Subject: Sealed joint motor for our outdoor walking robots

Hello,

We build small walking robots for outdoor inspection and sell them through dealers. We need a robot joint motor with its drive electronics built in, about 1,500 a year. Mud and puddles kill our present joints. Dealers swap whole joints and never open one.

It must give 17 N m for 10 s and 6 N m continuously, bolted to an aluminium link of about 150 x 150 mm, and reach 410 rpm unloaded at 48 V. The link may carry 3 kg at 0.2 m, in any attitude. With the power off, a person must be able to turn the leg by hand. At power-up the joint must know its output angle without moving. IP67 is essential.

Without its cable, the joint may be at most 90 mm across, 55 mm long and 600 g.

It has to fit our present links:
- Fixed side: nine M3 threads, 8 mm deep, evenly spaced on a 73 mm circle; three 3 mm locating holes, 1.5 mm deep, on the same circle, each midway between two threads; a 43 mm (0/-0.1) pilot with a 1 mm radius at its foot.
- Output side: six M4 threads, at least 7 mm deep, on a 24 mm circle; three 4 mm (+0.1/0) dowel holes on the same circle, each midway between two threads. The output face stands 3.5 mm in front of the mounting face.

The battery supplies 48 V nominal, 24 to 60 V at the extremes. Our robot talks CAN at 1 Mbit/s and cuts the supply to stop. Power and CAN share our 6.5 mm round cable, which must leave the side wall radially, midway between two M3 threads. Its length changes from order to order, and we load firmware through it.

This is a mid-priced product. Cost matters, but a leaking joint costs us more than a dearer one. Processes and suppliers are your choice.

Regards,
Head of purchasing

The designer's answer:

**What the leg asks**

1. **Load cases.** The payload asks 3 × 9.81 × 0.2 = 5.9 N m. It turns the joint when the axis is level and tilts the output when the axis is upright, so the bearings must take 5.9 N m of tilt. The peak of 17 N m sizes the teeth, pins and driver; the 10 s sizes the winding.

**Torque in a short can**

2. **One low gear stage.** A direct drive with a gap radius of 38 mm and 45 mm of length would need 17 / (2π × 0.038² × 0.045) = 42 kPa of magnetic shear, and leaves hardly any length for the electronics. A 30:1 train would spin the motor at 12,300 rpm and be harder to push back. One planetary stage of 1 + 81/12 = 7.75 asks 2.2 N m and 3,180 rpm of the motor.

3. **Gears inside the stator.** In line, the wound stator would add its own 16 mm and make the joint about 64 mm long. So the stator sits on a tube in the housing, with the gears inside it and the rotor outside. An inner rotor in the same space would have a gap radius of about 27 mm against 30.5, and some 78 % of the torque per length.

4. **Motor.** There are 24 slots, 28 poles, a stack of 11.9 mm and an air gap of 0.3 mm. Each tooth has 14 turns. I estimate 5.6 mWb of flux linkage per phase, still to be tested. At 3,180 rpm that induces 14 × 333 × 0.0056 × √3 = 45 V between lines, under the 48 V supply. The peak needs 2.2 / (1.5 × 14 × 0.0056) = 19 A, or about 20 A with gear losses; the winding and driver are laid out for 23 A.

**Carrying 17 N m through small parts**

5. **Teeth and pins.** Each of three planets loads its pin with 17 / (3 × 0.01175) = 482 N, half from each mesh. Sun and planets are case-hardened 16MnCr5. The ring's hollow flanks see less contact stress, so it is 42CrMo4 bought tempered, and no quench warps its thin rim. The tooth stresses are still to be worked out. The 4 mm pins are held at both ends, which cuts their bending stress to about a quarter of that of pins held at one end. They are pressed into the flange and bonded into slightly larger holes in the rear carrier, so small differences between the two hole patterns don't jam assembly.

6. **Output bearings.** A 30 × 42 × 7 bearing in front and a 35 × 44 × 5 behind sit either side of the gears, 14.2 mm apart. Tilt puts 5.9 / 0.0142 = 415 N on each, against a static rating of about 1.6 kN for the weaker one. One crossed-roller bearing would also do, at a higher price. The output flange and rear carrier are 7075-T6.

**Knowing the angle at power-up**

7. **Two magnets over one board.** To read the output itself from this board would need a shaft through the rotor. Instead, one magnet turns with the rotor, and a second sits in a 31-tooth wheel driven by a 20-tooth pinion on the rotor. Their angles repeat after 31 rotor turns, which is exactly four output turns, so the output angle is never ambiguous.

**Electronics and heat**

8. **Driver behind the motor.** Six 100 V MOSFETs leave room above the 60 V supply, but not for braking after a stop: up to 100 V the bus's 70 µF take only 0.22 J more. The driver needs a voltage clamp, which isn't in the model yet. Their heat passes through a 1 mm silicone pad, squeezed to 0.7 mm, into the aluminium board support, then the housing and the link. Thermistors on winding and board let the driver cut back.

**Keeping water out**

9. **A can with few openings.** A cup-shaped shell slides over the housing, with epoxy, an O-ring and a hidden lock wire. A screwed lid would allow repair but need room for bosses, and dealers swap whole joints anyway. The price is that the can never opens again; firmware goes in over CAN. The rim stops 0.15 mm behind the mounting face, so the link bolts on the housing alone. All threads in front are blind.

10. **Output and cable.** A double-lip seal runs on the hard-anodised flange. The flange's centre, open for assembly, gets a rubber plug under silicone. The cable passes two O-rings, and a clamp behind them squeezes the jacket by about 15 % against pull and twist.

**Making 1,500 a year**

- Housing, shell, output flange, rear carrier and rotor disc: turned, then milled. Castings would need tools and still need machined seats.
- Board support and cable clamp: milled from flat stock.
- Sun, planets, encoder pinion and encoder wheel: turned and hobbed; the steel gears are then hardened and ground. The ring gear is broached, so its teeth run straight through.
- Laminations: stamped; 34 a motor repay a die.
- Rotor yoke: turned from tube. Lock ring: bent wire.
- Lead guides and centre plug: moulded. Thermal pad: die-cut.
- Driver board: four layers, reflowed and coated.
- Bought: bearings, needle cages, pins, magnets, seals, connectors, screws and the printed warning label.

**Putting it together**

1. Press the front bearing, front rotor bearing and planet pins on to the flange; slide it into the housing from behind.
2. Press and bond in the ring gear. Add washers, needle cages, planets and grease.
3. Fit the rear carrier with its bearings and three screws. Let the outer rings' compound cure under 100 N of preload, then fit the snap ring.
4. Bond the wound stator on the tube.
5. Lower the rotor on a guide rod, so the magnets can't snatch it aside; fit its nose screw.
6. Fit the support, encoder wheel, pad and board; plug in the motor leads.
7. Fit the shaft seal, snap ring, O-ring and lock wire.
8. Push the cable through the shell, clamp it, solder on its plug and connect it. Press the shell home with epoxy.
9. Leak-test through the flange's centre, then plug and cover it, and test again from outside once the silicone has cured. Stick the warning label into its recess in the shell's back.

**Check against the brief**

- 17 N m for 10 s: to be tested, and the weakest point. At 20 A and an estimated 0.26 ohm per phase the loss is 1.5 × 20² × 0.26 = 156 W. The 33 g of copper would warm by 12 K/s if it kept it all, so the 10 s relies on heat reaching the iron. Unaided, that is 120 K: work out the rise from a warm winding before release, and lengthen the stack if it passes class F's 155 °C.
- 6 N m continuous: to be tested on the link, also at standstill, where one phase can take twice its mean heat; in free air the driver will cut back.
- 410 rpm at 48 V: to be tested, as it rests on the flux estimate. Above 5.9 mWb the teeth need fewer turns.
- 3 kg at 0.2 m: to be tested, since holding it takes 5.9 of the 6 N m. The link's own weight comes on top, and must be asked of the buyer. In tilt the bearings have room: 415 N against about 1.6 kN.
- Turning by hand: to be tested, since seal drag counts. There is no brake, so an unpowered leg sinks and can trap a hand. No joint may go to a dealer without a warning on its shell and in its instructions: keep hands clear of the leg, which a stop also lets fall, and prop it before switching off. Whether a stop may drop the leg at all is an open question to the buyer; if not, shorting the phases can only slow its fall, and holding it takes a brake that a hand can release. On the shell the warning is a yellow label of 50 mm, drawn without its print. It sits in the back, which stays in sight when the joint is bolted on, and 0.1 mm below the surface, so that stones don't catch its edge.
- Angle at power-up: to be tested. The tooth counts make it unique, but the two magnets lie only 12.75 mm apart, and each disturbs the other's sensor. The total error must stay under 360 / 31 / 2 = 5.8° at the wheel.
- IP67: to be tested on every joint; the leak test comes before the silicone, so it can't prove that last seal. A second test, from outside, must follow.
- 90 × 55 mm: met, 81 × 47.5 mm.
- 600 g: met; 490 g is the design figure, and the pieces add up to about 520 g. To be weighed.
- Link interfaces: met; M3 threads 8 mm deep, locating holes 3 mm wide and 1.5 mm deep, M4 7.5 mm, dowel holes 4.05 mm, pilot 42.95 mm, output face 3.5 mm forward.
- 24 to 60 V and CAN: to be tested, once the driver has its voltage clamp; top speed falls with the voltage.
- Cable: met; 6.5 mm, radial, midway between two M3 threads. It is bought to length, with its outer plug moulded on.
- Whole-joint exchange: met, but no part can be reused.
- Price: not costed; quotes are needed.

design.py (build123d, millimetres) builds the pieces and their assembly, and ends with product, the parts list, where each made piece names the folder of its shop programs. Its other words: bodies: what moves as one, the first standing still; joins: how the copies of a body hold; joints: a tree, each at 0 in the pose drawn; flexible: thin and springy; couples: gears, screws, belts and cables; cables: drawn only; order: each copy with the way it comes from, and how far; show: about six seconds of the product at work; set: formed after fitting; in_place: wound, tied or threaded where it sits; yearly: how many are made in a year; spec: the ratings, loads, sizes and flows of such a product; drives: what moves each axis; tools: tool points with their payload; tolerances: datums, sizes and fits that matter, by piece. Part 1 of 2:

FILE: design.py
"""Sealed quasi-direct-drive joint actuator, 17 N m: outer-rotor motor, 7.75 : 1 planetary stage, two encoders and driver.

It stands on its back, output up. "Front" is +z. Fixed pieces are drawn with +x toward the cable.
"""

import math

from build123d import *


# ---- Outside
BODY_D, BODY_L, BACK_CHAMFER = 81, 44, 3
CORE_D = 78.5
BOSS_D, BOSS_BORE, BOSS_H, BOSS_BLEND = 43, 37, 3.2, 1
FLANGE_D, FLANGE_H, RECESS_D = 30, 3.5, 13
MOUNT_PCD, MOUNT_COUNT, MOUNT_DEPTH, MOUNT_FIRST = 73, 9, 8, 20  # M3
TOOLING_D, TOOLING_COUNT, TOOLING_FIRST = 3, 3, 40
TOOLING_DEPTH = 1.5
OUTPUT_PCD, OUTPUT_COUNT, OUTPUT_DEPTH, OUTPUT_FIRST = 24, 6, 7.5, 30  # M4
DOWEL_D, DOWEL_COUNT, DOWEL_MOUTH = 4.05, 3, 4.8  # the middle of 4 (+0.1, 0): a link's m6 dowels go in by hand
DOWEL_DEPTH = 5
CABLE_D, CABLE_Z, CABLE_ANGLE = 6.5, 12.5, 125

# ---- Fits and edges
EDGE, LEAD_IN = 0.2, 0.3
GLUE_GAP, PRESS, PRESS_SMALL = 0.05, 0.04, 0.02
SEAT_PRESS, JOURNAL_PRESS = 0.01, 0.006  # M7 and k5; only one ring of each bearing is pressed, so that it keeps its play
SEAT_SLIP, JOURNAL_SLIP = 0.02, 0.01  # H7 and g6, for the other ring
SEAL_RAMP = 20  # the slope of a lead-in that rubber passes
PITCH = {2: 0.4, 2.5: 0.45, 3: 0.5, 4: 0.7}  # ISO 261 coarse threads
DRILL_POINT = 140

# ---- Bearings, seals and rings: bore, outside, width
FRONT_BEARING, REAR_BEARING = (FLANGE_D, 42, 7), (35, 44, 5)  # 6806, 6707; 14.2 apart, they bear 23 N m of tilt at rest
NOSE_BEARING, HUB_BEARING, WHEEL_BEARING = (5, RECESS_D, 4), (8, 16, 5), (3, 7, 3)  # 695, 688, 683
SEAL, NEEDLE_CAGE = (FLANGE_D, BOSS_BORE, 4), (4, 7, 7)
TRACK_D, TRACK_RAMP = 29.9, 0.8  # with its hard coat the seal's track is 29.93, and the front bearing passes without touching it
THRUST_WASHER, NOSE_WASHER = (4.05, 8, 0.3), (2.7, 6, 0.5)
WAVE_SPRING, WAVES, WAVE_FREE, WAVE_FITTED = (8.2, 10.5, 0.15), 3, 0.9, 0.5  # 10 N of preload on the rotor's bearings
SNAP_T, SNAP_PLAY, SNAP_DEPTH, SNAP_WIDTH, SNAP_GAP = 0.6, 0.1, 0.5, 2, 20
SNAP_GAP_ANGLE, SNAP_TIP, SNAP_NOTCH = 105, 0.7, 13
ORING_ROOT, ORING_CORD, ORING_GROOVE = 77, 1, 1.4  # a ring of 75 is stretched 2.7 % and squeezed 24 %
LOCK_WIRE, LOCK_D, LOCK_ROOT, LOCK_GROOVE, LOCK_GAP = 0.8, 79.4, 76.8, 0.9, 10

# ---- Planetary stage, 1 + 81 / 12 = 7.75
MODULE, PRESSURE_ANGLE = 0.5, 20
SUN_TEETH, PLANET_TEETH, RING_TEETH, PLANET_COUNT = 12, 34, 81, 3
SUN_SHIFT, SUN_TIP_D = 0.5, 7.3  # the shift closes the sun's mesh at the ring's centre distance; its tips are cut back to a land of 0.25
SUN_BACKLASH, PLANET_BACKLASH, RING_BACKLASH = 0.02, 0.03, 0.02
RATIO = 1 + RING_TEETH / SUN_TEETH
PLANET_R, PLANET_FIRST = MODULE * (RING_TEETH - PLANET_TEETH) / 2, 60
PLANET_W, PLANET_PLAY, PLANET_POCKET_D = NEEDLE_CAGE[2], 0.1, 19
PLANET_BORE = NEEDLE_CAGE[1] + 0.01  # G6: on a pin of 4 (0, -0.002) the needles have 0.01 of play
PIN_D, PIN_L, PIN_DEPTH = NEEDLE_CAGE[0], 15.8, 4.8
PIN_POSITION = 0.02  # the zone for each pin's hole, in both halves of the carrier
RING_SEAT, RING_PRESS, RING_TIP_D, RING_W, RING_KNURL = 43.7, 0.03, 39.7, 7.5, 2.5  # the ring passes the rear bearing's seat with room to spare
POST_D, POST_BORE, POST_PCD, POST_THREAD = 33, 17, 25, 6.5  # M3
NOSE_SHOULDER_D, NOSE_SHOULDER, NOSE_SHORT = 11.2, 1, 0.1
CARRIER_COLLAR_D, CARRIER_COLLAR, HUB_SHOULDER_D = 37.6, 0.5, 14.2
CARRIER_HOLE, CARRIER_CBORE_D, CARRIER_CBORE = 3.4, 6, 3.2
SHAFT_D, SUN_W, SUN_L, SUN_CHAMFER, SUN_THREAD = NOSE_BEARING[0], 8.8, 25.7, 0.5, 5.3  # M2.5 in the nose
CROSS_PIN_D, CROSS_PIN_L = 1.5, 10

# ---- Motor, 24 slots and 28 poles
SLOTS, POLES = 24, 28
STATOR_D, STATOR_BORE, SLOT_ROOT_D = 61, 47, 50
TOOTH_W, TOOTH_TIP_R, TOOTH_TIP_W, SLOT_CORNER = 3, 29.5, 6.2, 0.2
SHEET_T, SHEETS = 0.35, 34
STACK = SHEET_T * SHEETS
KEY_D, KEY_R = 4, 25.2  # a flute in the tube, a round tab in each lamination
COAT_T, END_TURN, COIL_GAP, COIL_ROOT_R = 0.15, 2, 0.07, 25.2
LINK_RING = (51, 54, 1.9)  # coil links and star point, laced on the front end turns
AIR_GAP, MAGNET_ARC, MAGNET_L = 0.3, 10.5, 12
ROTOR_D, YOKE_BORE, YOKE_L = 67.6, 64.2, 15.5
DISC_WEB, DISC_COLLAR, DISC_SPIGOT, DISC_RIM_BORE = 1.2, 1.8, 4.2, 62
DISC_BOSS_D, DISC_BOSS_H, DISC_PAD_D, DISC_PAD_H = 11, 2, 26, 2.2
CROWN_D, CROWN_H, CROWN_SLOT = 64, 7, 6  # its teeth stand between the magnets and space them
WINDOW_D, WINDOW_PCD, WINDOW_COUNT = 15, 42, 6

# ---- Housing and shell
PLATE_T, HOUSING_L, HOUSING_BORE = 3, 26.5, 68.5
LIP_D, LIP_T, STATOR_SEAT_D, TUBE_LAND = 35, 0.5, 49.5, 0.8
SCALLOP_W, SCALLOP_R, SCALLOP_ARC = 8, 33.6, 20
SUPPORT_PCD, SUPPORT_SCREWS, SUPPORT_DOWELS = 72.5, (60, 180, 300), (140, 260)  # in the ribs
M2_HOLE, M2_THREAD, LOCATOR_D, LOCATOR_L, LOCATOR_DEPTH = 2.2, 5.6, 2.5, 6, 5
SHELL_BORE, SHELL_FLOOR, SHELL_CORNER, SHELL_RAMP = 77, 1.5, 2, 1.4
RIM_DROP = 0.15  # the link bolts on the housing, never on the shell's rim
LABEL_D, LABEL_T, LABEL_PLAY, LABEL_RECESS = 50, 0.2, 0.4, 0.3  # the warning lies below the shell's back, so that nothing catches its edge
PLUG_L, PLUG_BORE, PLUG_WEB, SILICONE_T, RUBBER_GRIP = 4.8, 10.6, 1.2, 1.2, 0.3

# ---- Cable entry: a boss inside the shell, with two O-rings on the jacket and a clamp behind them
ENTRY_X, ENTRY_W, ENTRY_BLEND, ENTRY_WALL_X, ENTRY_HOLE, ENTRY_MOUTH = 27, 16.6, 5.2, 33, 6.7, 7.7
CABLE_RING, CABLE_GROOVE, CABLE_RING_X = (6, 1.2), 1.5, (34.75, 37.45)  # bore and cord; squeezed 18 %
CLAMP_W, CLAMP_H, CLAMP_GROOVE_D, CLAMP_GROOVE, CLAMP_CBORE_D, CLAMP_CBORE = 5.6, 4.5, 8, 2.2, 4, 2  # it squeezes the cable by 15 %
CLAMP_THREAD = 4.5  # M2
SLACK_AT, SLACK_R, SLACK_QUARTERS = (27.5, -15.5), 5.3, 7  # the cores lie in a coil, and are 85 long

# ---- Lead guides
PHASE_ANGLE, SENSOR_ANGLE = 84, 283
GUIDE_R, GUIDE_W, GUIDE_T, GUIDE_RIB, GUIDE_HORN = 34.4, 7.6, 1, 2.9, 3.5
SHELF_L, SHELF_W, SHELF_DRAFT = 7, 12, 0.5
LEAD_D, LEAD_R, LEAD_PITCH, LEAD_BEND = 1.4, 36.7, 1.7, 4.2

# ---- Board support, encoders and driver
SUPPORT_GAP, SUPPORT_T, SUPPORT_BORE, LOCATOR_HOLE = 0.2, 1.5, 13, 2.55
NOTCH_W, NOTCH_CORNER, NOTCH_PLAY = 14, 3, 0.1
STANDOFF_D, STANDOFF_H, STANDOFF_PCD, STANDOFF_COUNT, STANDOFF_FIRST = 5.5, 9, 60, 4, 35
PINION_TEETH, WHEEL_TEETH, ENCODER_W, ENCODER_BACKLASH = 20, 31, 3, 0.05  # the pair repeats after four output turns
WHEEL_X = -MODULE * (PINION_TEETH + WHEEL_TEETH) / 2
WHEEL_BOSS_D, WHEEL_LIP_D, WHEEL_LIP, WHEEL_COLLAR_D, WHEEL_COLLAR = 10, 6, 0.5, 4.2, 0.4
WHEEL_HEAD_D, WHEEL_HEAD, ACETAL_PRESS = 3.8, 0.4, 0.1
PINION_HUB_D, DIPOLE_D, DIPOLE_T = 8.5, 6, 2
BOARD_D, BOARD_T, BOARD_FLAT, BOARD_NOTCH, BOARD_CORNER = 70, 1.2, 32.5, (21, 6), 2
BOARD_ENTRY = (26.3, 10)
FET, FET_Y, BRIDGE_X, FET_OFFSET = (5.15, 6.15, 1), 14.5, (-14, -1.5, 11), 3  # TDSON-8
PAD_L, PAD_W, PAD_T, PAD_SQUEEZE, PAD_CORNER = 37, 6, 1, 0.3, 1.5
SOCKET_L, SOCKET_H, SOCKET_LEG, SOCKET_WALL, PLUG_GRIP, PLUG_NOSE = 9, 5, 4, 0.6, 8, 6
POWER_W, POWER_AT = 15, (-2, -13)  # XT30 (2+2)
POWER_PINS = ((5, 1.9), (0, 1.9), (-3.9, 1), (-5.9, 1))  # offset and hole: 48 V, return, CAN high, CAN low
PHASE_W, PHASE_AT = 11.5, (3, 5.5)  # MR30
PHASE_PINS = ((3.5, 1.9), (0, 1.9), (-3.5, 1.9))  # U, V, W
SENSOR_SOCKET, SENSOR_AT, SENSOR_GRIP = (4.2, 4, 2.9), (7.3, -26.5), 2.2  # JST SH
THERMISTOR, THERMISTOR_R, THERMISTOR_TOOTH = (2, 1.6, 0.8), 28.2, 17
POWER_CORE_D, SIGNAL_CORE_D, SENSOR_LEAD_D = 1.6, 1, 0.6
CABLE_STRAIGHT, CABLE_END, CABLE_END_TURN = 60, (88, -20), -70
BOOT_D, BOOT_L, SHROUD_BORE, SHROUD_L, BOOT_PINS = 12, 20, 9, 8, ((2, 1.6), (1, -2))  # pins: size and height, a pair of each

# ---- Levels along the axis, from the mounting face
Z_SEAL = -2.3  # most levels are the rear face of their part
Z_FRONT_BEARING = Z_SEAL - LIP_T - FRONT_BEARING[2]
Z_RING_SEAT, Z_STATOR_SEAT, Z_ORING, Z_LOCK, Z_LEAD, Z_DISC = -9.9, -9, -14, -19, -4, -26.1
Z_GEAR_FRONT = Z_FRONT_BEARING
Z_GEAR_REAR = Z_GEAR_FRONT - PLANET_W - PLANET_PLAY - 2 * THRUST_WASHER[2]
Z_PLANET = (Z_GEAR_FRONT + Z_GEAR_REAR - PLANET_W) / 2
Z_RING = Z_RING_SEAT - RING_W
Z_NOSE_BEARING = Z_GEAR_FRONT + NOSE_SHOULDER
Z_NOSE_WASHER = Z_NOSE_BEARING + NOSE_BEARING[2]
Z_NOSE = Z_NOSE_WASHER - NOSE_SHORT
Z_REAR_BEARING = Z_GEAR_REAR - CARRIER_COLLAR - REAR_BEARING[2]
Z_TUBE = Z_REAR_BEARING - SNAP_T - SNAP_PLAY - TUBE_LAND
Z_STATOR = Z_STATOR_SEAT - STACK
Z_CROSS_PIN = Z_DISC - DISC_BOSS_H + CROSS_PIN_D / 2
Z_SUPPORT = -HOUSING_L - SUPPORT_T
Z_DIPOLE = -HOUSING_L - WHEEL_LIP - WHEEL_BEARING[2] - WHEEL_COLLAR - ENCODER_W
Z_BOARD = -HOUSING_L - STANDOFF_H - BOARD_T
Z_END_TURN = Z_STATOR_SEAT + COAT_T + END_TURN
Z_CABLE = CABLE_Z - BODY_L

# ---- Lengths that follow from the levels
SHELL_L, SHELL_SEAT, SHELL_LOCK = BODY_L - RIM_DROP, BODY_L - HOUSING_L, BODY_L + Z_LOCK
REAMER_RUN_OUT = 0.5
PIN_HOLE, LOCATOR_SEAT = PIN_D - PRESS_SMALL, LOCATOR_D - PRESS_SMALL  # undersize reamers
REAR_PIN_HOLE = PIN_D + SEAT_SLIP  # its play takes up what the two halves' patterns differ by
REAR_PIN_DEPTH = PIN_L - PIN_DEPTH - (Z_GEAR_FRONT - Z_GEAR_REAR)
FRONT_SEAT, REAR_SEAT, WHEEL_SEAT = (b[1] + SEAT_SLIP for b in (FRONT_BEARING, REAR_BEARING, WHEEL_BEARING))
FRONT_JOURNAL, REAR_JOURNAL = (b[0] + JOURNAL_PRESS for b in (FRONT_BEARING, REAR_BEARING))
NOSE_SEAT, HUB_SEAT = (b[1] - SEAT_PRESS for b in (NOSE_BEARING, HUB_BEARING))
NOSE_JOURNAL, HUB_JOURNAL = (b[0] - JOURNAL_SLIP for b in (NOSE_BEARING, HUB_BEARING))
WHEEL_JOURNAL, WHEEL_POCKET = WHEEL_BEARING[0] + PRESS_SMALL, DIPOLE_D - ACETAL_PRESS
BONDED_BORE, DIPOLE_POCKET = SHAFT_D + GLUE_GAP, DIPOLE_D + GLUE_GAP
FRONT_GROOVE_D, REAR_GROOVE_D = (b[1] + 2 * SNAP_DEPTH for b in (SEAL, REAR_BEARING))
TRACK_NOSE_D, SHELL_MOUTH_D = (d + 2 * length * math.tan(math.radians(SEAL_RAMP)) for d, length in ((TRACK_D, -TRACK_RAMP), (CORE_D, SHELL_RAMP)))
CARRIER_L = CARRIER_COLLAR + REAR_BEARING[2]
SUN_NOSE = Z_NOSE - Z_NOSE_BEARING
DISC_H = Z_REAR_BEARING - WAVE_FITTED - Z_DISC
HUB_H = Z_NOSE_BEARING - SUN_W - Z_DISC
CROWN_FLOOR = Z_STATOR - Z_DISC
PINION_L = Z_DISC - DISC_BOSS_H - Z_DIPOLE
PEDESTAL_H = STANDOFF_H - FET[2] - PAD_T + PAD_SQUEEZE
WHEEL_BOSS_H = WHEEL_LIP + WHEEL_BEARING[2]
GUIDE_L = Z_END_TURN - Z_SUPPORT
CLAMP_X, CLAMP_SCREW_Y = ENTRY_X + CLAMP_W / 2, (ENTRY_W - CLAMP_W) / 2
CABLE_GROOVE_D = CABLE_RING[0] + 2 * CABLE_RING[1]

UP, DOWN = (Align.CENTER, Align.CENTER, Align.MIN), (Align.CENTER, Align.CENTER, Align.MAX)


def polar(radius, angle):
    return radius * math.cos(math.radians(angle)), radius * math.sin(math.radians(angle))


def chamfered(corners):
    """(diameter, z) corners; one with a third number gives the two ends of a chamfer of that size."""
    points = []
    for k, (d, z, *size) in enumerate(corners):
        if not size:
            points.append((d, z))
            continue
        for other in (corners[k - 1], corners[(k + 1) % len(corners)]):
            part = size[0] / math.hypot((other[0] - d) / 2, other[1] - z)
            points.append((d + (other[0] - d) * part, z + (other[1] - z) * part))
    return points


def section(*corners):
    """Half the section of a round piece, to revolve about Z."""
    with BuildSketch(Plane.XZ) as half:
        with BuildLine():
            Polyline([(d / 2, z) for d, z in chamfered(corners)], close=True)
        make_face()
    return half.sketch


def drill_tip(d):
    return d / 2 / math.tan(math.radians(DRILL_POINT / 2))


def blind_hole(d, depth, mouth):
    """A drilled or reamed hole below z = 0, with its chamfer and the drill's point."""
    with BuildPart() as hole:
        revolve(section((0, 0), (mouth, 0), (d, (d - mouth) / 2), (d, -depth), (0, -depth - drill_tip(d))), Axis.Z)
    return hole.part


def tapped_hole(d, depth):
    """A blind thread below z = 0; the tap drill goes three pitches deeper."""
    core, floor = d - PITCH[d], -depth - 3 * PITCH[d]
    with BuildPart() as hole:
        revolve(section((0, 0), (d + 2 * EDGE, 0), (d, -EDGE), (d, -depth), (core, -depth), (core, floor), (0, floor - drill_tip(core))), Axis.Z)
    return hole.part


def tip_d(teeth, shift=0):
    return MODULE * (teeth + 2 + 2 * shift)


def involute(teeth, backlash, shift=0, inner=None, outer=None):
    """An involute outline with a tooth on +x. For inner teeth it is the room between them, with a negative backlash."""
    pressure = math.radians(PRESSURE_ANGLE)
    outer = (outer or tip_d(teeth, shift)) / 2
    inner = (inner or tip_d(teeth, shift) - 4.5 * MODULE) / 2
    base = MODULE * teeth / 2 * math.cos(pressure)
    at_base = (math.pi / 2 + 2 * shift * math.tan(pressure) - backlash / MODULE) / teeth + math.tan(pressure) - pressure
    first, last = (math.sqrt(max(r / base, 1) ** 2 - 1) for r in (inner, outer))
    rolls = [first + (last - first) * k / 4 for k in range(5)]
    flank = [(base * math.hypot(1, t), math.degrees(at_base - t + math.atan(t))) for t in rolls]
    foot, tip, step = flank[0][1], flank[-1][1], 360 / teeth
    with BuildSketch() as gear:
        with BuildLine():
            for middle in (k * step for k in range(teeth)):
                for side in (-1, 1):
                    Spline([polar(r, middle + side * half) for r, half in flank])
                    if inner < base:
                        Line(polar(inner, middle + side * foot), polar(base, middle + side * foot))
                CenterArc((0, 0), outer, middle - tip, 2 * tip)
                CenterArc((0, 0), inner, middle + foot, step - 2 * foot)
        make_face()
    return gear.sketch


def tip_relief(tip, z, chamfer):
    """The section that a chamfer takes off the ends of the teeth, so that they find their mesh. A negative one runs toward -z."""
    return section((tip - 2 * abs(chamfer), z), (tip + 2 * abs(chamfer), z), (tip + 2 * abs(chamfer), z + 2 * chamfer))


def ring_teeth():
    return involute(RING_TEETH, -RING_BACKLASH, inner=RING_TIP_D, outer=MODULE * (RING_TEETH + 2.5))


def stator_outline(coat=0.0):
    """Back iron and teeth, with the slot walls moved in by the coat."""
    with BuildSketch() as outline:
        Circle(SLOT_ROOT_D / 2 + coat)
        with PolarLocations(0, SLOTS):
            Rectangle(STATOR_D / 2, TOOTH_W + 2 * coat, align=(Align.MIN, Align.CENTER))
        with PolarLocations(TOOTH_TIP_R - coat, SLOTS):
            Rectangle(STATOR_D / 2 - TOOTH_TIP_R + 1, TOOTH_TIP_W, align=(Align.MIN, Align.CENTER))
        Circle(STATOR_D / 2, mode=Mode.INTERSECT)
        if not coat:
            fillet([v for v in outline.vertices() if math.hypot(v.X, v.Y) < math.hypot(TOOTH_TIP_R, TOOTH_W / 2) + 1e-3], SLOT_CORNER)
    return outline.sketch


def stator_bore():
    with BuildSketch() as bore:
        Circle(STATOR_BORE / 2)
        with Locations((KEY_R, 0)):
            Circle(KEY_D / 2 - GLUE_GAP, mode=Mode.SUBTRACT)
    return bore.sketch


def shell_room(gap=0.0):
    """The shell's lower bore, less the boss of the cable entry."""
    radius, width = SHELL_BORE / 2 - gap, ENTRY_W + 2 * gap
    with BuildSketch() as room:
        Circle(radius)
        with Locations((ENTRY_X - gap, 0)):
            RectangleRounded(width, width, CLAMP_W / 2 + gap, align=(Align.MIN, Align.CENTER), mode=Mode.SUBTRACT)
        fillet(room.vertices().group_by(Axis.X)[-1], ENTRY_BLEND - gap)
    return room.sketch


def support_outline():
    """Its notch round the cable's boss clocks the shell; the other two hold the tails of the lead guides."""
    with BuildSketch() as outline:
        add(shell_room(SUPPORT_GAP))
        with Locations([Location(polar(GUIDE_R - NOTCH_PLAY, angle), angle) for angle in (PHASE_ANGLE, SENSOR_ANGLE)]):
            RectangleRounded(NOTCH_W, NOTCH_W, NOTCH_CORNER, align=(Align.MIN, Align.CENTER), mode=Mode.SUBTRACT)
    return outline.sketch


def clamp_outline():
    with BuildSketch() as outline:
        SlotOverall(ENTRY_W, CLAMP_W, rotation=90)
    return outline.sketch


def pedestal_outline():
    """Over the row of MOSFETs."""
    with BuildSketch() as outline:
        with Locations((BRIDGE_X[1], FET_Y)):
            RectangleRounded(PAD_L, PAD_W, PAD_CORNER)
    return outline.sketch


def board_outline():
    with BuildSketch() as outline:
        Circle(BOARD_D / 2)
        Rectangle(2 * BOARD_D, 2 * BOARD_FLAT, mode=Mode.INTERSECT)  # flats for the motor's leads
        with Locations(BOARD_NOTCH, BOARD_ENTRY):  # room for the cable's cores, and for its boss
            RectangleRounded(BOARD_D, BOARD_D, BOARD_CORNER, align=(Align.MIN, Align.MAX), mode=Mode.SUBTRACT)
    return outline.sketch


# ================================================================ Made pieces


def make_housing():
    """Front plate with boss, outer wall and inner tube. The tube's bore steps down from seat to seat, and holds the grease in.
    Origin: middle of the mounting face."""
    boss, tube, outside = (d - GLUE_GAP for d in (BOSS_D, STATOR_BORE, CORE_D))
    front_groove, groove = Z_SEAL + SEAL[2], SNAP_T + SNAP_PLAY
    with BuildPart() as housing:
        revolve(section(
            (BOSS_BORE, BOSS_H, LEAD_IN), (boss, BOSS_H, EDGE), (boss, 0), (outside, 0, EDGE),
            (outside, -HOUSING_L, LEAD_IN), (HOUSING_BORE, -HOUSING_L), (HOUSING_BORE, -PLATE_T),
            (STATOR_SEAT_D, -PLATE_T), (STATOR_SEAT_D, Z_STATOR_SEAT), (tube, Z_STATOR_SEAT),
            (tube, Z_TUBE, LEAD_IN), (REAR_SEAT, Z_TUBE, LEAD_IN), (REAR_SEAT, Z_RING), (RING_SEAT, Z_RING), (RING_SEAT, Z_RING_SEAT),
            (FRONT_SEAT, Z_RING_SEAT, EDGE), (FRONT_SEAT, Z_SEAL - LIP_T), (LIP_D, Z_SEAL - LIP_T), (LIP_D, Z_SEAL), (BOSS_BORE, Z_SEAL)), Axis.Z)
        fillet(housing.edges().filter_by_position(Axis.Z, -EDGE / 2, EDGE / 2).filter_by(GeomType.CIRCLE).sort_by(SortBy.RADIUS)[0], BOSS_BLEND)
        for d, z in ((FRONT_GROOVE_D, front_groove), (REAR_GROOVE_D, Z_REAR_BEARING - groove)):  # for the snap rings
            with Locations((0, 0, z)):
                Cylinder(d / 2, groove, align=UP, mode=Mode.SUBTRACT)
        for root, width, z in ((ORING_ROOT, ORING_GROOVE, Z_ORING), (LOCK_ROOT, LOCK_GROOVE, Z_LOCK)):  # for O-ring and lock ring
            with Locations((0, 0, z - width / 2)):
                add(make_ring(root, BODY_D, width), mode=Mode.SUBTRACT)
        with BuildSketch(Plane.XY.offset(-PLATE_T)):  # scallops lighten the wall and carry the leads
            with BuildLine(mode=Mode.PRIVATE) as path:
                CenterArc((0, 0), SCALLOP_R, -SCALLOP_ARC / 2, SCALLOP_ARC)
            with PolarLocations(0, MOUNT_COUNT):
                SlotArc(path.edge(), SCALLOP_W)
        extrude(amount=-HOUSING_L, mode=Mode.SUBTRACT)
        with Locations((KEY_R, 0, Z_STATOR_SEAT)):  # flute that clocks the stator
            Cylinder(KEY_D / 2, HOUSING_L, align=DOWN, mode=Mode.SUBTRACT)
        with PolarLocations(MOUNT_PCD / 2, MOUNT_COUNT, MOUNT_FIRST):
            add(tapped_hole(3, MOUNT_DEPTH), mode=Mode.SUBTRACT)
        with PolarLocations(MOUNT_PCD / 2, TOOLING_COUNT, TOOLING_FIRST):
            Cylinder(TOOLING_D / 2, TOOLING_DEPTH, align=DOWN, mode=Mode.SUBTRACT)
        with Locations([(*polar(SUPPORT_PCD / 2, angle), -HOUSING_L) for angle in SUPPORT_SCREWS]):
            add(tapped_hole(2, M2_THREAD), rotation=(180, 0, 0), mode=Mode.SUBTRACT)
        with Locations([(*polar(SUPPORT_PCD / 2, angle), -HOUSING_L) for angle in SUPPORT_DOWELS]):
            add(blind_hole(LOCATOR_SEAT, LOCATOR_DEPTH, LOCATOR_D + 2 * EDGE), rotation=(180, 0, 0), mode=Mode.SUBTRACT)
    return housing.part


def make_shell():
    """Its shoulder stops on the housing, and the lock ring springs into its groove. Origin: middle of the back."""
    with BuildPart() as room:
        with BuildSketch(Plane.XY.offset(SHELL_FLOOR)):
            add(shell_room())
        extrude(amount=SHELL_SEAT - SHELL_FLOOR)
        fillet(room.edges().group_by(Axis.Z)[0], SHELL_CORNER)
    with BuildPart() as shell:
        revolve(section(
            (0, 0), (BODY_D, 0, BACK_CHAMFER), (BODY_D, SHELL_L, EDGE), (SHELL_MOUTH_D, SHELL_L), (CORE_D, SHELL_L - SHELL_RAMP),
            (CORE_D, SHELL_SEAT), (0, SHELL_SEAT)), Axis.Z)
        add(room.part, mode=Mode.SUBTRACT)
        Cylinder((LABEL_D + LABEL_PLAY) / 2, LABEL_RECESS, align=UP, mode=Mode.SUBTRACT)  # for the warning label
        with Locations((0, 0, SHELL_LOCK)):
            Cylinder(LOCK_D / 2, LOCK_GROOVE, mode=Mode.SUBTRACT)
        with Locations((ENTRY_WALL_X, 0, CABLE_Z)):  # the clamp's seat
            Box(ENTRY_W, ENTRY_W + ENTRY_BLEND, CABLE_Z, align=(Align.MAX, Align.CENTER, Align.MIN), mode=Mode.SUBTRACT)
        with Locations(Location((0, 0, CABLE_Z), (0, 90, 0))):
            with Locations((0, 0, BODY_D / 2)):  # the mouth is eased, so that no edge meets the jacket
                CounterSinkHole(ENTRY_HOLE / 2, ENTRY_MOUTH / 2, BODY_D / 2, counter_sink_angle=90)
            with Locations([(0, 0, x) for x in CABLE_RING_X]):
                Cylinder(CABLE_GROOVE_D / 2, CABLE_GROOVE, mode=Mode.SUBTRACT)
        with Locations([(CLAMP_X, side * CLAMP_SCREW_Y, CABLE_Z) for side in (-1, 1)]):
            add(tapped_hole(2, CLAMP_THREAD), mode=Mode.SUBTRACT)
    return shell.part


def make_cable_clamp():
    """Screwed down on its seat, it holds the jacket against pull, push and twist. Origin: on the cable's axis"""
    with BuildPart() as clamp:
        extrude(clamp_outline(), CLAMP_H, dir=(0, 0, 1))
        with Locations((0, 0, CLAMP_GROOVE - CLAMP_GROOVE_D / 2)):
            Cylinder(CLAMP_GROOVE_D / 2, 2 * CLAMP_W, rotation=(0, 90, 0), mode=Mode.SUBTRACT)
        with Locations([(0, side * CLAMP_SCREW_Y, CLAMP_H) for side in (-1, 1)]):
            CounterBoreHole(M2_HOLE / 2, CLAMP_CBORE_D / 2, CLAMP_CBORE)
    return clamp.part


def make_lock_ring():
    """The shell's mouth presses it into the housing's groove, and it springs out half into the shell's. Its gap lies on +x"""
    with BuildPart() as ring:
        with BuildSketch(Plane.XZ.rotated((0, 0, LOCK_GAP / 2))):
            with Locations(((LOCK_D - LOCK_WIRE) / 2, 0)):
                Circle(LOCK_WIRE / 2)
        revolve(axis=Axis.Z, revolution_arc=360 - LOCK_GAP)
    return ring.part


def make_lead_guide():
    """A channel that walls the leads off from the rotor; its shelf is varnished on with the end turns.
    Origin: the corner between shelf and web, z outward, x to the rear"""
    start = (Align.MIN, Align.CENTER, Align.MIN)
    with BuildPart() as guide:
        with Locations((-GUIDE_T, 0)):
            Box(GUIDE_T, SHELF_W, GUIDE_T, align=start)
        fillet(guide.edges().filter_by(Axis.Y).group_by(Axis.X)[0].sort_by(Axis.Z)[-1], GUIDE_T - EDGE)
        Box(GUIDE_L, GUIDE_W, GUIDE_T, align=start)
        with Locations([(-GUIDE_HORN, side * (GUIDE_W - GUIDE_T) / 2) for side in (-1, 1)]):
            Box(GUIDE_L + GUIDE_HORN, GUIDE_T, GUIDE_RIB, align=start)
        with BuildSketch(Plane.XY.rotated((180, 0, 0))):
            Rectangle(GUIDE_T, SHELF_W, align=(Align.MAX, Align.CENTER))
        extrude(amount=SHELF_L, taper=SHELF_DRAFT)
    return guide.part


def make_output_flange():
    """Output flange and front half of the planet carrier, with its three posts. Origin: middle of the output face."""
    track, seat, floor, end, nose = (z - FLANGE_H for z in (Z_SEAL, Z_SEAL - LIP_T, Z_GEAR_FRONT, Z_GEAR_REAR, Z_NOSE_BEARING))
    with BuildPart() as flange:
        revolve(section(
            (NOSE_SEAT, 0, LEAD_IN), (TRACK_NOSE_D, 0), (TRACK_D, -TRACK_RAMP), (TRACK_D, track), (FRONT_JOURNAL, seat),
            (FRONT_JOURNAL, floor), (POST_D, floor), (POST_D, end, EDGE),
            (POST_BORE, end), (POST_BORE, floor), (NOSE_SHOULDER_D, floor), (NOSE_SHOULDER_D, nose), (NOSE_SEAT, nose)), Axis.Z)
        with Locations((0, 0, floor)), PolarLocations(PLANET_R, PLANET_COUNT, PLANET_FIRST):
            Cylinder(PLANET_POCKET_D / 2, floor - end, align=DOWN, mode=Mode.SUBTRACT)
            add(blind_hole(PIN_HOLE, PIN_DEPTH + REAMER_RUN_OUT, PIN_D + 2 * EDGE), rotation=(180, 0, 0), mode=Mode.SUBTRACT)
        with Locations((0, 0, end)), PolarLocations(POST_PCD / 2, PLANET_COUNT):
            add(tapped_hole(3, POST_THREAD), rotation=(180, 0, 0), mode=Mode.SUBTRACT)
        with PolarLocations(OUTPUT_PCD / 2, OUTPUT_COUNT, OUTPUT_FIRST):
            add(tapped_hole(4, OUTPUT_DEPTH), mode=Mode.SUBTRACT)
        with PolarLocations(OUTPUT_PCD / 2, DOWEL_COUNT):
            add(blind_hole(DOWEL_D, DOWEL_DEPTH + REAMER_RUN_OUT, DOWEL_MOUTH), mode=Mode.SUBTRACT)
    return flange.part


def make_rear_carrier():
    """It slides on to the planets' pins, which centre it. Origin: middle of the face that lies on the posts"""
    with BuildPart() as carrier:
        revolve(section(
            (HUB_SHOULDER_D, 0), (CARRIER_COLLAR_D, 0), (CARRIER_COLLAR_D, -CARRIER_COLLAR), (REAR_JOURNAL, -CARRIER_COLLAR),
            (REAR_JOURNAL, -CARRIER_L, LEAD_IN), (HUB_SEAT, -CARRIER_L, LEAD_IN),
            (HUB_SEAT, -CARRIER_COLLAR), (HUB_SHOULDER_D, -CARRIER_COLLAR)), Axis.Z)
        with PolarLocations(PLANET_R, PLANET_COUNT, PLANET_FIRST):
            add(blind_hole(REAR_PIN_HOLE, REAR_PIN_DEPTH + REAMER_RUN_OUT, PIN_D + 2 * EDGE), mode=Mode.SUBTRACT)
        with Locations(Location((0, 0, -CARRIER_L), (180, 0, 0))), PolarLocations(POST_PCD / 2, PLANET_COUNT):
            CounterBoreHole(CARRIER_HOLE / 2, CARRIER_CBORE_D / 2, CARRIER_CBORE)
    return carrier.part


def make_sun_shaft():
    """The nose screw clamps its bearing's inner ring on the ends of the teeth. Origin: middle of the nose's end"""
    tail, rear = SHAFT_D + PRESS_SMALL, -SUN_NOSE - SUN_W
    with BuildPart() as sun:
        with BuildSketch(Plane.XY.offset(-SUN_NOSE)):
            add(involute(SUN_TEETH, SUN_BACKLASH, SUN_SHIFT, outer=SUN_TIP_D))
        extrude(amount=-SUN_W)
        revolve(tip_relief(SUN_TIP_D, -SUN_NOSE, -SUN_CHAMFER), Axis.Z, mode=Mode.SUBTRACT)
        revolve(section((0, 0), (NOSE_JOURNAL, 0, LEAD_IN), (NOSE_JOURNAL, rear), (tail, rear), (tail, -SUN_L, LEAD_IN), (0, -SUN_L)), Axis.Z)
        add(tapped_hole(2.5, SUN_THREAD), mode=Mode.SUBTRACT)
        with Locations((0, 0, Z_CROSS_PIN - Z_NOSE)):
            Cylinder(CROSS_PIN_D / 2, 2 * SHAFT_D, rotation=(0, 90, 0), mode=Mode.SUBTRACT)
    return sun.part


def make_planet():
    """Its bore is the needles' outer race"""
    with BuildPart() as planet:
        extrude(involute(PLANET_TEETH, PLANET_BACKLASH), PLANET_W)
        Hole(PLANET_BORE / 2)
        chamfer(planet.edges().filter_by(GeomType.CIRCLE).filter_by(lambda e: e.is_closed), EDGE)
        for z, size in ((0, LEAD_IN), (PLANET_W, -LEAD_IN)):
            revolve(tip_relief(tip_d(PLANET_TEETH), z, size), Axis.Z, mode=Mode.SUBTRACT)
    return planet.part


def make_ring_gear():
    """Pressed and bonded, with a straight knurl round its rear end. Origin: middle of the face that seats in the housing"""
    with BuildPart() as ring:
        Cylinder((RING_SEAT + RING_PRESS) / 2, RING_W, align=DOWN)
        chamfer(ring.edges().sort_by(Axis.Z)[-1], LEAD_IN)
        extrude(ring_teeth(), RING_W, dir=(0, 0, -1), mode=Mode.SUBTRACT)
    return ring.part


def make_stator_lamination():
    with BuildPart() as lamination:
        with BuildSketch():
            add(stator_outline())
            add(stator_bore(), mode=Mode.SUBTRACT)
        extrude(amount=SHEET_T)
    return lamination.part


def make_rotor_yoke():
    """It carries the flux from pole to pole; one bore takes the magnets and the disc's spigot"""
    with BuildPart() as yoke:
        revolve(section((YOKE_BORE, 0, LEAD_IN), (ROTOR_D, 0), (ROTOR_D, YOKE_L, EDGE), (YOKE_BORE, YOKE_L, EDGE)), Axis.Z)
    return yoke.part


def make_rotor_disc():
    """Pressed on the shaft behind its journal, and bonded under it, where a press would swell it. Origin: middle of the web's rear face"""
    spigot, journal = YOKE_BORE + PRESS, HUB_JOURNAL
    with BuildPart() as disc:
        revolve(section(
            (SHAFT_D, -DISC_BOSS_H), (DISC_BOSS_D, -DISC_BOSS_H, EDGE), (DISC_BOSS_D, 0), (ROTOR_D, 0, EDGE), (ROTOR_D, DISC_COLLAR),
            (spigot, DISC_COLLAR), (spigot, DISC_SPIGOT), (CROWN_D, CROWN_FLOOR - EDGE), (CROWN_D, CROWN_H), (DISC_RIM_BORE, CROWN_H), (DISC_RIM_BORE, DISC_WEB),
            (DISC_PAD_D, DISC_WEB), (DISC_PAD_D, DISC_PAD_H), (WAVE_SPRING[1], DISC_PAD_H), (WAVE_SPRING[1], DISC_H), (journal, DISC_H), (journal, HUB_H, LEAD_IN),
            (BONDED_BORE, HUB_H, LEAD_IN), (BONDED_BORE, DISC_H), (SHAFT_D, DISC_H)), Axis.Z)
        with Locations((0, 0, CROWN_FLOOR)), PolarLocations(CROWN_D / 2, POLES):  # each magnet stands on the floor of a slot
            Box(CROWN_D - DISC_RIM_BORE + 2, CROWN_SLOT, CROWN_H, align=UP, mode=Mode.SUBTRACT)
        with PolarLocations(WINDOW_PCD / 2, WINDOW_COUNT):
            Hole(WINDOW_D / 2)
        with Locations((0, 0, -DISC_BOSS_H)):  # slot for the cross pin
            Box(2 * DISC_BOSS_D, CROSS_PIN_D, CROSS_PIN_D, align=UP, mode=Mode.SUBTRACT)
    return disc.part


def make_board_support():
    """Shuts the motor's room, carries board and encoder wheel, and cools the MOSFETs. Origin: middle of its front face"""
    with BuildPart() as support:
        extrude(support_outline(), SUPPORT_T, dir=(0, 0, -1))
        with PolarLocations(STANDOFF_PCD / 2, STANDOFF_COUNT, STANDOFF_FIRST):
            Cylinder(STANDOFF_D / 2, STANDOFF_H, align=DOWN)
            with Locations((0, 0, -STANDOFF_H)):
                add(tapped_hole(2, M2_THREAD), rotation=(180, 0, 0), mode=Mode.SUBTRACT)
        extrude(pedestal_outline(), PEDESTAL_H, dir=(0, 0, -1))
        with Locations((WHEEL_X, 0)):
            Cylinder(WHEEL_BOSS_D / 2, WHEEL_BOSS_H, align=DOWN)
            with Locations(Location((0, 0, -WHEEL_BOSS_H), (180, 0, 0))):
                CounterBoreHole(WHEEL_LIP_D / 2, WHEEL_SEAT / 2, WHEEL_BEARING[2])
                CounterSinkHole(WHEEL_LIP_D / 2, WHEEL_BEARING[1] / 2 + EDGE, counter_sink_angle=90)
        Hole(SUPPORT_BORE / 2)
        with Locations([polar(SUPPORT_PCD / 2, angle) for angle in SUPPORT_SCREWS]):
            Hole(M2_HOLE / 2)
        with Locations([polar(SUPPORT_PCD / 2, angle) for angle in SUPPORT_DOWELS]):
            Hole(LOCATOR_HOLE / 2)
    return support.part


def make_encoder_pinion():
    """Holds the rotor's encoder magnet off the steel shaft. Origin: the magnet's face"""
    with BuildPart() as pinion:
        revolve(section((0, 0), (PINION_HUB_D, 0), (PINION_HUB_D, PINION_L, EDGE), (0, PINION_L)), Axis.Z)
        extrude(involute(PINION_TEETH, ENCODER_BACKLASH), ENCODER_W)
        revolve(section(
            (0, 0), (DIPOLE_POCKET, 0), (DIPOLE_POCKET, DIPOLE_T), (BONDED_BORE, DIPOLE_T),
            (BONDED_BORE, PINION_L - EDGE), (BONDED_BORE + 2 * EDGE, PINION_L), (0, PINION_L)), Axis.Z, mode=Mode.SUBTRACT)
    return pinion.part


def make_encoder_wheel(head_d=WHEEL_HEAD_D):
    """Of acetal, so that it runs dry on the brass pinion and sheds no metal; its stub is heat-staked over the bearing.
    Origin: the magnet's face"""
    shoulder = ENCODER_W + WHEEL_COLLAR
    neck = shoulder + WHEEL_BEARING[2]
    with BuildPart() as wheel:
        extrude(involute(WHEEL_TEETH, ENCODER_BACKLASH), ENCODER_W)
        revolve(section(
            (0, ENCODER_W), (WHEEL_COLLAR_D, ENCODER_W), (WHEEL_COLLAR_D, shoulder), (WHEEL_JOURNAL, shoulder), (WHEEL_JOURNAL, neck), (0, neck)), Axis.Z)
        with Locations((0, 0, neck)):
            Cylinder(head_d / 2, WHEEL_HEAD * (WHEEL_HEAD_D / head_d) ** 2, align=UP)
        Cylinder(WHEEL_POCKET / 2, DIPOLE_T, align=UP, mode=Mode.SUBTRACT)
    return wheel.part


def make_driver_board():
    """The bare board"""
    with BuildPart() as board:
        extrude(board_outline(), BOARD_T, dir=(0, 0, 1))
        with PolarLocations(STANDOFF_PCD / 2, STANDOFF_COUNT, STANDOFF_FIRST):
            Hole(M2_HOLE / 2)
        for offset, hole in POWER_PINS:
            with Locations((POWER_AT[0], POWER_AT[1] + offset)):
                Hole(hole / 2)
        for offset, hole in PHASE_PINS:
            with Locations((PHASE_AT[0] - offset, PHASE_AT[1])):
                Hole(hole / 2)
    return board.part


def make_thermal_pad():
    """Drawn at its free thickness"""
    with BuildPart() as pad:
        with BuildSketch():
            RectangleRounded(PAD_L, PAD_W, PAD_CORNER)
        extrude(amount=PAD_T)
    return pad.part


def make_centre_plug():
    """A cup that clears the nose screw by 0.6 and backs the silicone, which seals; its skirt stops on the bearing's outer ring"""
    with BuildPart() as plug:
        revolve(section(
            (PLUG_BORE, 0), (RECESS_D + RUBBER_GRIP, 0, LEAD_IN), (RECESS_D + RUBBER_GRIP, PLUG_L), (0, PLUG_L),
            (0, PLUG_L - PLUG_WEB), (PLUG_BORE, PLUG_L - PLUG_WEB, LEAD_IN)), Axis.Z)
    return plug.part


# ================================================================ Bought pieces


def make_ring(bore, outside, width):
    """A washer, a bead of grease or a laced bundle of wire."""
    with BuildPart() as ring:
        Cylinder(outside / 2, width, align=UP)
        Hole(bore / 2)
    return ring.part


def make_inner_ring(bore, outside, width):
    land = bore + 0.32 * (outside - bore)
    with BuildPart() as ring:
        revolve(section((bore, 0, EDGE), (land, 0), (land, width), (bore, width, EDGE)), Axis.Z)
    return ring.part


def make_outer_ring(bore, outside, width):
    """Balls, cage and seals are one solid with it"""
    gap, land, shield = bore + 0.32 * (outside - bore) + 0.1, outside - 0.32 * (outside - bore), 0.3
    with BuildPart() as ring:
        revolve(section(
            (gap, shield), (land, shield), (land, 0), (outside, 0, EDGE), (outside, width, EDGE),
            (land, width), (land, width - shield), (gap, width - shield)), Axis.Z)
    return ring.part


def make_needle_cage():
    bore, outside, width = NEEDLE_CAGE
    with BuildPart() as cage:
        revolve(section((bore + 0.04, 0, 0.4), (outside - 0.04, 0, 0.4), (outside - 0.04, width, 0.4), (bore + 0.04, width, 0.4)), Axis.Z)  # the needles' envelope
    return cage.part


def make_shaft_seal():
    """Rubber-cased, with a sealing lip toward the water and a second one toward the grease."""
    bore, width = TRACK_D, SEAL[2]
    outside, lip, heel = SEAL[1] + RUBBER_GRIP, bore - RUBBER_GRIP, bore + 1
    with BuildPart() as seal:
        revolve(section(
            (outside, 0, LEAD_IN), (outside, width, EDGE), (heel, width), (lip, width - 0.6), (heel, width - 1.4), (heel, 1.6), (lip, 0.8),
            (heel + 0.6, 0.4), (heel + 1.2, width - 1.4), (LIP_D - 0.4, width - 1.4), (LIP_D - 0.4, 0)), Axis.Z)
    return seal.part


def make_snap_ring(outside):
    """Its gap lies on +x; one end is notched, to lift it out by."""
    inside, end = outside - 2 * SNAP_WIDTH, SNAP_GAP / 2
    with BuildPart() as ring:
        with BuildSketch():
            Circle(outside / 2)
            Circle(inside / 2, mode=Mode.SUBTRACT)
            Polygon((0, 0), polar(outside, -end), polar(outside, end + SNAP_NOTCH), polar(outside / 2, end + SNAP_NOTCH), polar(inside / 2 + SNAP_TIP, end),
                    align=None, mode=Mode.SUBTRACT)
        extrude(amount=SNAP_T)
    return ring.part


def make_wave_spring():
    """Drawn at its free height."""
    bore, outside, strip = WAVE_SPRING
    steps = 12
    with BuildPart() as wave:
        for k in range(steps + 1):
            rise = (WAVE_FREE - strip) * math.sin(math.pi * k / steps) ** 2
            with BuildSketch(Plane.XZ.rotated((0, 0, 360 / WAVES * k / steps))):
                with Locations((bore / 2, rise)):
                    Rectangle((outside - bore) / 2, strip, align=Align.MIN)
        loft()
    with BuildPart() as spring:
        with PolarLocations(0, WAVES):
            add(wave.part)
    return spring.part


def make_o_ring(bore, cord):
    with BuildPart() as ring:
        Torus((bore + cord) / 2, cord / 2)
    return ring.part


def make_pin(d, length, end):
    """A dowel, needle roller, spring pin or disc magnet, with chamfered ends."""
    with BuildPart() as pin:
        Cylinder(d / 2, length, align=UP)
        chamfer(pin.edges().filter_by(GeomType.CIRCLE), end)
    return pin.part


def make_cap_screw(d, length):
    """ISO 4762."""
    head, key = {2: (3.8, 1.5), 2.5: (4.5, 2), 3: (5.5, 2.5)}[d]
    with BuildPart() as screw:
        revolve(section((0, -length), (d, -length, 0.12 * d), (d, 0), (head, 0), (head, d, 0.08 * d), (0, d)), Axis.Z)
        with BuildSketch(Plane.XY.offset(d)):
            RegularPolygon(key / 2, 6, major_radius=False)
        extrude(amount=-0.55 * d, mode=Mode.SUBTRACT)
    return screw.part


def make_rotor_magnet():
    inside, outside = STATOR_D + 2 * AIR_GAP, YOKE_BORE - GLUE_GAP
    with BuildPart() as magnet:
        half = section((inside, 0), (outside, 0, EDGE), (outside, MAGNET_L, EDGE), (inside, MAGNET_L))
        revolve(half.rotate(Axis.Z, -MAGNET_ARC / 2), Axis.Z, MAGNET_ARC)
    return magnet.part


def make_slot_insulation():
    """Epoxy on the slot walls and on both ends of the stack. Origin: the stack's rear face."""
    with BuildPart() as coat:
        with BuildSketch(Plane.XY.offset(-COAT_T), Plane.XY.offset(STACK)):
            add(stator_outline(COAT_T))
            Circle(STATOR_SEAT_D / 2 + GLUE_GAP, mode=Mode.SUBTRACT)
        extrude(amount=COAT_T)
        with BuildSketch():
            add(stator_outline(COAT_T))
            add(stator_outline(), mode=Mode.SUBTRACT)
        extrude(amount=STACK)
    return coat.part


def make_stator_winding():
    """Fourteen turns on each tooth, eight coils in series in each phase, in star. Origin: the stack's rear face. Each coil is one solid"""
    with BuildPart() as coil:
        for radius in (COIL_ROOT_R, TOOTH_TIP_R - COAT_T):
            with BuildSketch(Plane.YZ.offset(radius)):
                with Locations((0, STACK / 2)):
                    RectangleRounded(2 * (radius * math.tan(math.pi / SLOTS) - COIL_GAP), STACK + 2 * (COAT_T + END_TURN), END_TURN)
        loft(ruled=True)
        with Locations((0, 0, STACK / 2)):
            Box(STATOR_D, TOOTH_W + 2 * COAT_T, STACK + 2 * COAT_T, mode=Mode.SUBTRACT)
    with BuildPart() as winding:
        with PolarLocations(0, SLOTS):
            add(coil.part)
        with Locations((0, 0, Z_END_TURN - Z_STATOR - EDGE)):
            add(make_ring(*LINK_RING))
    return winding.part


def make_block(length, width, height):
    """A small electric part."""
    with BuildPart() as block:
        Box(length, width, height, align=UP)
    return block.part


def make_warning_label():
    """Its print is left out. Origin: middle of the face that sticks"""
    with BuildPart() as label:
        Cylinder(LABEL_D / 2, LABEL_T, align=DOWN)
    return label.part


def make_silicone_cover():
    with BuildPart() as cover:
        Cylinder(RECESS_D / 2, SILICONE_T, align=UP)
    return cover.part


def keyed(width, height):
    """A connector's section across x, centred on the origin; two cut corners key it."""
    with BuildSketch() as outline:
        Rectangle(width, height)
        chamfer(outline.vertices().group_by(Axis.X)[-1], height / 4)
    return outline.sketch


def make_socket(width, pins):
    """A right-angle socket under the board, open toward +x. Origin: the middle of its row of legs. Its contacts are left out"""
    with BuildPart() as socket:
        with BuildSketch(Plane.YZ.offset(SOCKET_LEG)):
            with Locations((0, -SOCKET_H / 2)):
                add(keyed(width, SOCKET_H))
        extrude(amount=SOCKET_L)
        with BuildSketch(Plane.YZ.offset(SOCKET_LEG + SOCKET_L)):
            with Locations((0, -SOCKET_H / 2)):
                add(keyed(width - 2 * SOCKET_WALL, SOCKET_H - 2 * SOCKET_WALL))
        extrude(amount=-PLUG_NOSE, mode=Mode.SUBTRACT)
        for offset, hole in pins:
            leg = hole - 0.3
            with Locations((0, offset, -SOCKET_H / 2)):
                Cylinder(leg / 2, SOCKET_H / 2 + BOARD_T + 0.5, align=UP)
                with Locations(((SOCKET_LEG - leg) / 2, 0, 0)):
                    Box(SOCKET_LEG + leg, leg + 0.1, leg)
    return socket.part


def make_plug(width, height, grip, nose):
    """Origin: the middle of the socket's mouth; the wires leave toward +x."""
    with BuildPart() as plug:
        with BuildSketch(Plane.YZ):
            add(keyed(width, height - EDGE))
        extrude(amount=grip)
        with BuildSketch(Plane.YZ):
            add(keyed(width - 2 * SOCKET_WALL + PRESS, height - 2 * SOCKET_WALL + PRESS))
        extrude(amount=-nose)
    return plug.part


def make_sensor_socket():
    """Surface-mounted under the board, open toward +x."""
    length, width, height = SENSOR_SOCKET
    with BuildPart() as socket:
        Box(length, width, height, align=DOWN)
        with BuildSketch(Plane.YZ.offset(length / 2)):
            with Locations((0, -height / 2)):
                add(keyed(width - 2 * SOCKET_WALL, height - 2 * SOCKET_WALL))
        extrude(amount=-SENSOR_GRIP, mode=Mode.SUBTRACT)
    return socket.part

def make_cable_plug():
    """Male, as the load's end is; a key and the mate's seal go into its shroud. Origin: where the cable enters, along z"""
    floor = BOOT_L - SHROUD_L
    with BuildPart() as plug:
        revolve(section(
            (0, 0), (CABLE_D + 1.5, 0), (BOOT_D, floor / 2), (BOOT_D, BOOT_L, LEAD_IN), (SHROUD_BORE, BOOT_L, LEAD_IN), (SHROUD_BORE, floor), (0, floor)), Axis.Z)
        with Locations((-SHROUD_BORE / 2, 0, floor)):
            Box(1.5, 1.5, SHROUD_L / 2, align=UP)
        for d, height in BOOT_PINS:
            with Locations([(height, side * (d / 2 + 0.8), floor) for side in (-1, 1)]):
                Cylinder(d / 2, PLUG_NOSE, align=UP)
    return plug.part


# ================================================================ Places


def at(z, turn=0.0, xy=(0, 0)):
    """A place at a level from the mounting face."""
    return Location((*xy, BODY_L + z), (0, 0, turn))


def fixed(z, xy=(0, 0), turn=0.0):
    """The same in the housing's own axes."""
    return Rotation(0, 0, CABLE_ANGLE) * at(z, turn, xy)


FLIP, ALONG_X = Rotation(180, 0, 0), Rotation(0, 90, 0)
PLANET_ANGLES = [PLANET_FIRST + k * 360 / PLANET_COUNT for k in range(PLANET_COUNT)]
POST_ANGLES = [k * 360 / PLANET_COUNT for k in range(PLANET_COUNT)]
STANDOFF_ANGLES = [STANDOFF_FIRST + k * 360 / STANDOFF_COUNT for k in range(STANDOFF_COUNT)]
FET_PLACES = [(x + side * FET_OFFSET, FET_Y) for x in BRIDGE_X for side in (-1, 1)]
PLANET_TURNS = [angle + (PLANET_FIRST - angle) * RING_TEETH / PLANET_TEETH for angle in PLANET_ANGLES]  # each in mesh with the ring
SUN_TURN = PLANET_FIRST + 180 / SUN_TEETH  # in mesh with the planets
THERMISTOR_ANGLE = THERMISTOR_TOOTH * 360 / SLOTS
MOUTH = SOCKET_LEG + SOCKET_L

if __name__ == "__main__":
    planet, planet_pin, needle_cage, thrust_washer = make_planet(), make_pin(PIN_D, PIN_L, LEAD_IN), make_needle_cage(), make_ring(*THRUST_WASHER)
    lamination, rotor_magnet, dipole = make_stator_lamination(), make_rotor_magnet(), make_pin(DIPOLE_D, DIPOLE_T, EDGE)
    carrier_screw, small_screw, locator = make_cap_screw(3, 8), make_cap_screw(2, 6), make_pin(LOCATOR_D, LOCATOR_L, EDGE)
    mosfet, lead_guide, cable_ring = make_block(*FET), make_lead_guide(), make_o_ring(*CABLE_RING)
    planet_xy = [polar(PLANET_R, angle) for angle in PLANET_ANGLES]
    power, phase, sensor = fixed(Z_BOARD, POWER_AT), fixed(Z_BOARD, PHASE_AT, 90), fixed(Z_BOARD, SENSOR_AT, -90)
    assembly = Compound(children=[
        fixed(0) * make_housing(),  # Housing-1
        fixed(-BODY_L) * make_shell(),  # Shell-1
        fixed(LABEL_RECESS - BODY_L) * make_warning_label(),  # Warning label-1
        at(Z_ORING) * make_o_ring(ORING_ROOT, ORING_CORD),  # O-ring-1
        fixed(Z_LOCK, turn=180) * make_lock_ring(),  # Lock ring-1
        at(Z_SEAL) * make_shaft_seal(),  # Shaft seal-1
        fixed(Z_SEAL + SEAL[2], turn=SNAP_GAP_ANGLE) * make_snap_ring(FRONT_GROOVE_D),  # Front snap ring-1
        at(Z_FRONT_BEARING) * make_outer_ring(*FRONT_BEARING),  # Front bearing outer ring-1
        at(Z_FRONT_BEARING) * make_inner_ring(*FRONT_BEARING),  # Front bearing inner ring-1
        at(Z_REAR_BEARING) * make_outer_ring(*REAR_BEARING),  # Rear bearing outer ring-1
        at(Z_REAR_BEARING) * make_inner_ring(*REAR_BEARING),  # Rear bearing inner ring-1
        fixed(Z_REAR_BEARING - SNAP_T) * make_snap_ring(REAR_GROOVE_D),  # Rear snap ring-1
        at(Z_RING_SEAT, PLANET_FIRST) * make_ring_gear(),  # Ring gear-1
        at(Z_GEAR_REAR - CARRIER_COLLAR) * make_ring(RING_TIP_D, REAR_SEAT, Z_RING - Z_GEAR_REAR + CARRIER_COLLAR),  # Gear grease-1
        at(FLANGE_H) * make_output_flange(),  # Output flange-1
        at(Z_NOSE_WASHER) * make_centre_plug(),  # Centre plug-1
        at(Z_NOSE_WASHER + PLUG_L) * make_silicone_cover(),  # Silicone cover-1
        *[at(Z_GEAR_FRONT + PIN_DEPTH - PIN_L, 0, xy) * planet_pin for xy in planet_xy],  # Planet pin
        *[at(z, 0, xy) * thrust_washer for z in (Z_GEAR_FRONT - THRUST_WASHER[2], Z_GEAR_REAR) for xy in planet_xy],  # Thrust washer
        *[at(Z_PLANET, 0, xy) * needle_cage for xy in planet_xy],  # Needle cage
        *[at(Z_PLANET, turn, xy) * planet for turn, xy in zip(PLANET_TURNS, planet_xy)],  # Planet
        at(Z_GEAR_REAR) * make_rear_carrier(),  # Rear carrier-1
        *[at(Z_REAR_BEARING + CARRIER_CBORE, 0, polar(POST_PCD / 2, angle)) * FLIP * carrier_screw for angle in POST_ANGLES],  # Carrier screw
        at(Z_NOSE_BEARING) * make_outer_ring(*NOSE_BEARING),  # Nose bearing outer ring-1
        at(Z_NOSE_BEARING) * make_inner_ring(*NOSE_BEARING),  # Nose bearing inner ring-1
        at(Z_REAR_BEARING) * make_outer_ring(*HUB_BEARING),  # Hub bearing outer ring-1
        at(Z_REAR_BEARING) * make_inner_ring(*HUB_BEARING),  # Hub bearing inner ring-1
        *[fixed(Z_STATOR + k * SHEET_T) * lamination for k in range(SHEETS)],  # Stator lamination
        fixed(Z_STATOR) * make_slot_insulation(),  # Slot insulation-1
        fixed(Z_STATOR) * make_stator_winding(),  # Stator winding-1
        fixed(Z_END_TURN, polar(THERMISTOR_R, THERMISTOR_ANGLE), THERMISTOR_ANGLE + 90) * make_block(*THERMISTOR),  # Thermistor-1
        *[fixed(Z_END_TURN, polar(GUIDE_R, angle), angle) * ALONG_X * lead_guide for angle in (PHASE_ANGLE, SENSOR_ANGLE)],  # Lead guide
        at(Z_NOSE, SUN_TURN) * make_sun_shaft(),  # Sun shaft-1
        at(Z_NOSE_WASHER) * make_ring(*NOSE_WASHER),  # Nose washer-1
        at(Z_NOSE_WASHER + NOSE_WASHER[2]) * make_cap_screw(2.5, 5),  # Nose screw-1
        at(Z_DISC + DISC_H - (WAVE_FREE - WAVE_FITTED) / 2) * make_wave_spring(),  # Wave spring-1
        at(Z_DISC, SUN_TURN) * make_rotor_disc(),  # Rotor disc-1
        at(Z_CROSS_PIN, SUN_TURN, polar(-CROSS_PIN_L / 2, SUN_TURN)) * ALONG_X * make_pin(CROSS_PIN_D, CROSS_PIN_L, EDGE),  # Cross pin-1
        at(Z_DISC + DISC_COLLAR) * make_rotor_yoke(),  # Rotor yoke-1
        *[at(Z_STATOR, SUN_TURN + k * 360 / POLES) * rotor_magnet for k in range(POLES)],  # Rotor magnet
        fixed(Z_DIPOLE, turn=180) * make_encoder_pinion(),  # Encoder pinion-1
        fixed(Z_DIPOLE, (WHEEL_X, 0), 180) * make_encoder_wheel(),  # Encoder wheel-1
        *[fixed(Z_DIPOLE, (x, 0)) * dipole for x in (0, WHEEL_X)],  # Encoder magnet
        fixed(-HOUSING_L - WHEEL_BOSS_H, (WHEEL_X, 0)) * make_outer_ring(*WHEEL_BEARING),  # Wheel bearing outer ring-1
        fixed(-HOUSING_L - WHEEL_BOSS_H, (WHEEL_X, 0)) * make_inner_ring(*WHEEL_BEARING),  # Wheel bearing inner ring-1
        fixed(-HOUSING_L) * make_board_support(),  # Board support-1
        *[fixed(Z_SUPPORT, polar(SUPPORT_PCD / 2, angle)) * locator for angle in SUPPORT_DOWELS],  # Support dowel
        *[fixed(Z_SUPPORT, polar(SUPPORT_PCD / 2, angle)) * FLIP * small_screw for angle in SUPPORT_SCREWS],  # Small screw
        *[fixed(Z_BOARD, polar(STANDOFF_PCD / 2, angle)) * FLIP * small_screw for angle in STANDOFF_ANGLES],  # Small screw
        fixed(Z_BOARD) * make_driver_board(),  # Driver board-1
        *[fixed(Z_BOARD + BOARD_T, xy) * mosfet for xy in FET_PLACES],  # MOSFET
        fixed(-HOUSING_L - PEDESTAL_H - PAD_T, (BRIDGE_X[1], FET_Y)) * make_thermal_pad(),  # Thermal pad-1
        power * make_socket(POWER_W, POWER_PINS),  # Power socket-1
        power * Pos(MOUTH, 0, -SOCKET_H / 2) * make_plug(POWER_W, SOCKET_H, PLUG_GRIP, PLUG_NOSE),  # Power plug-1
        phase * make_socket(PHASE_W, PHASE_PINS),  # Phase socket-1
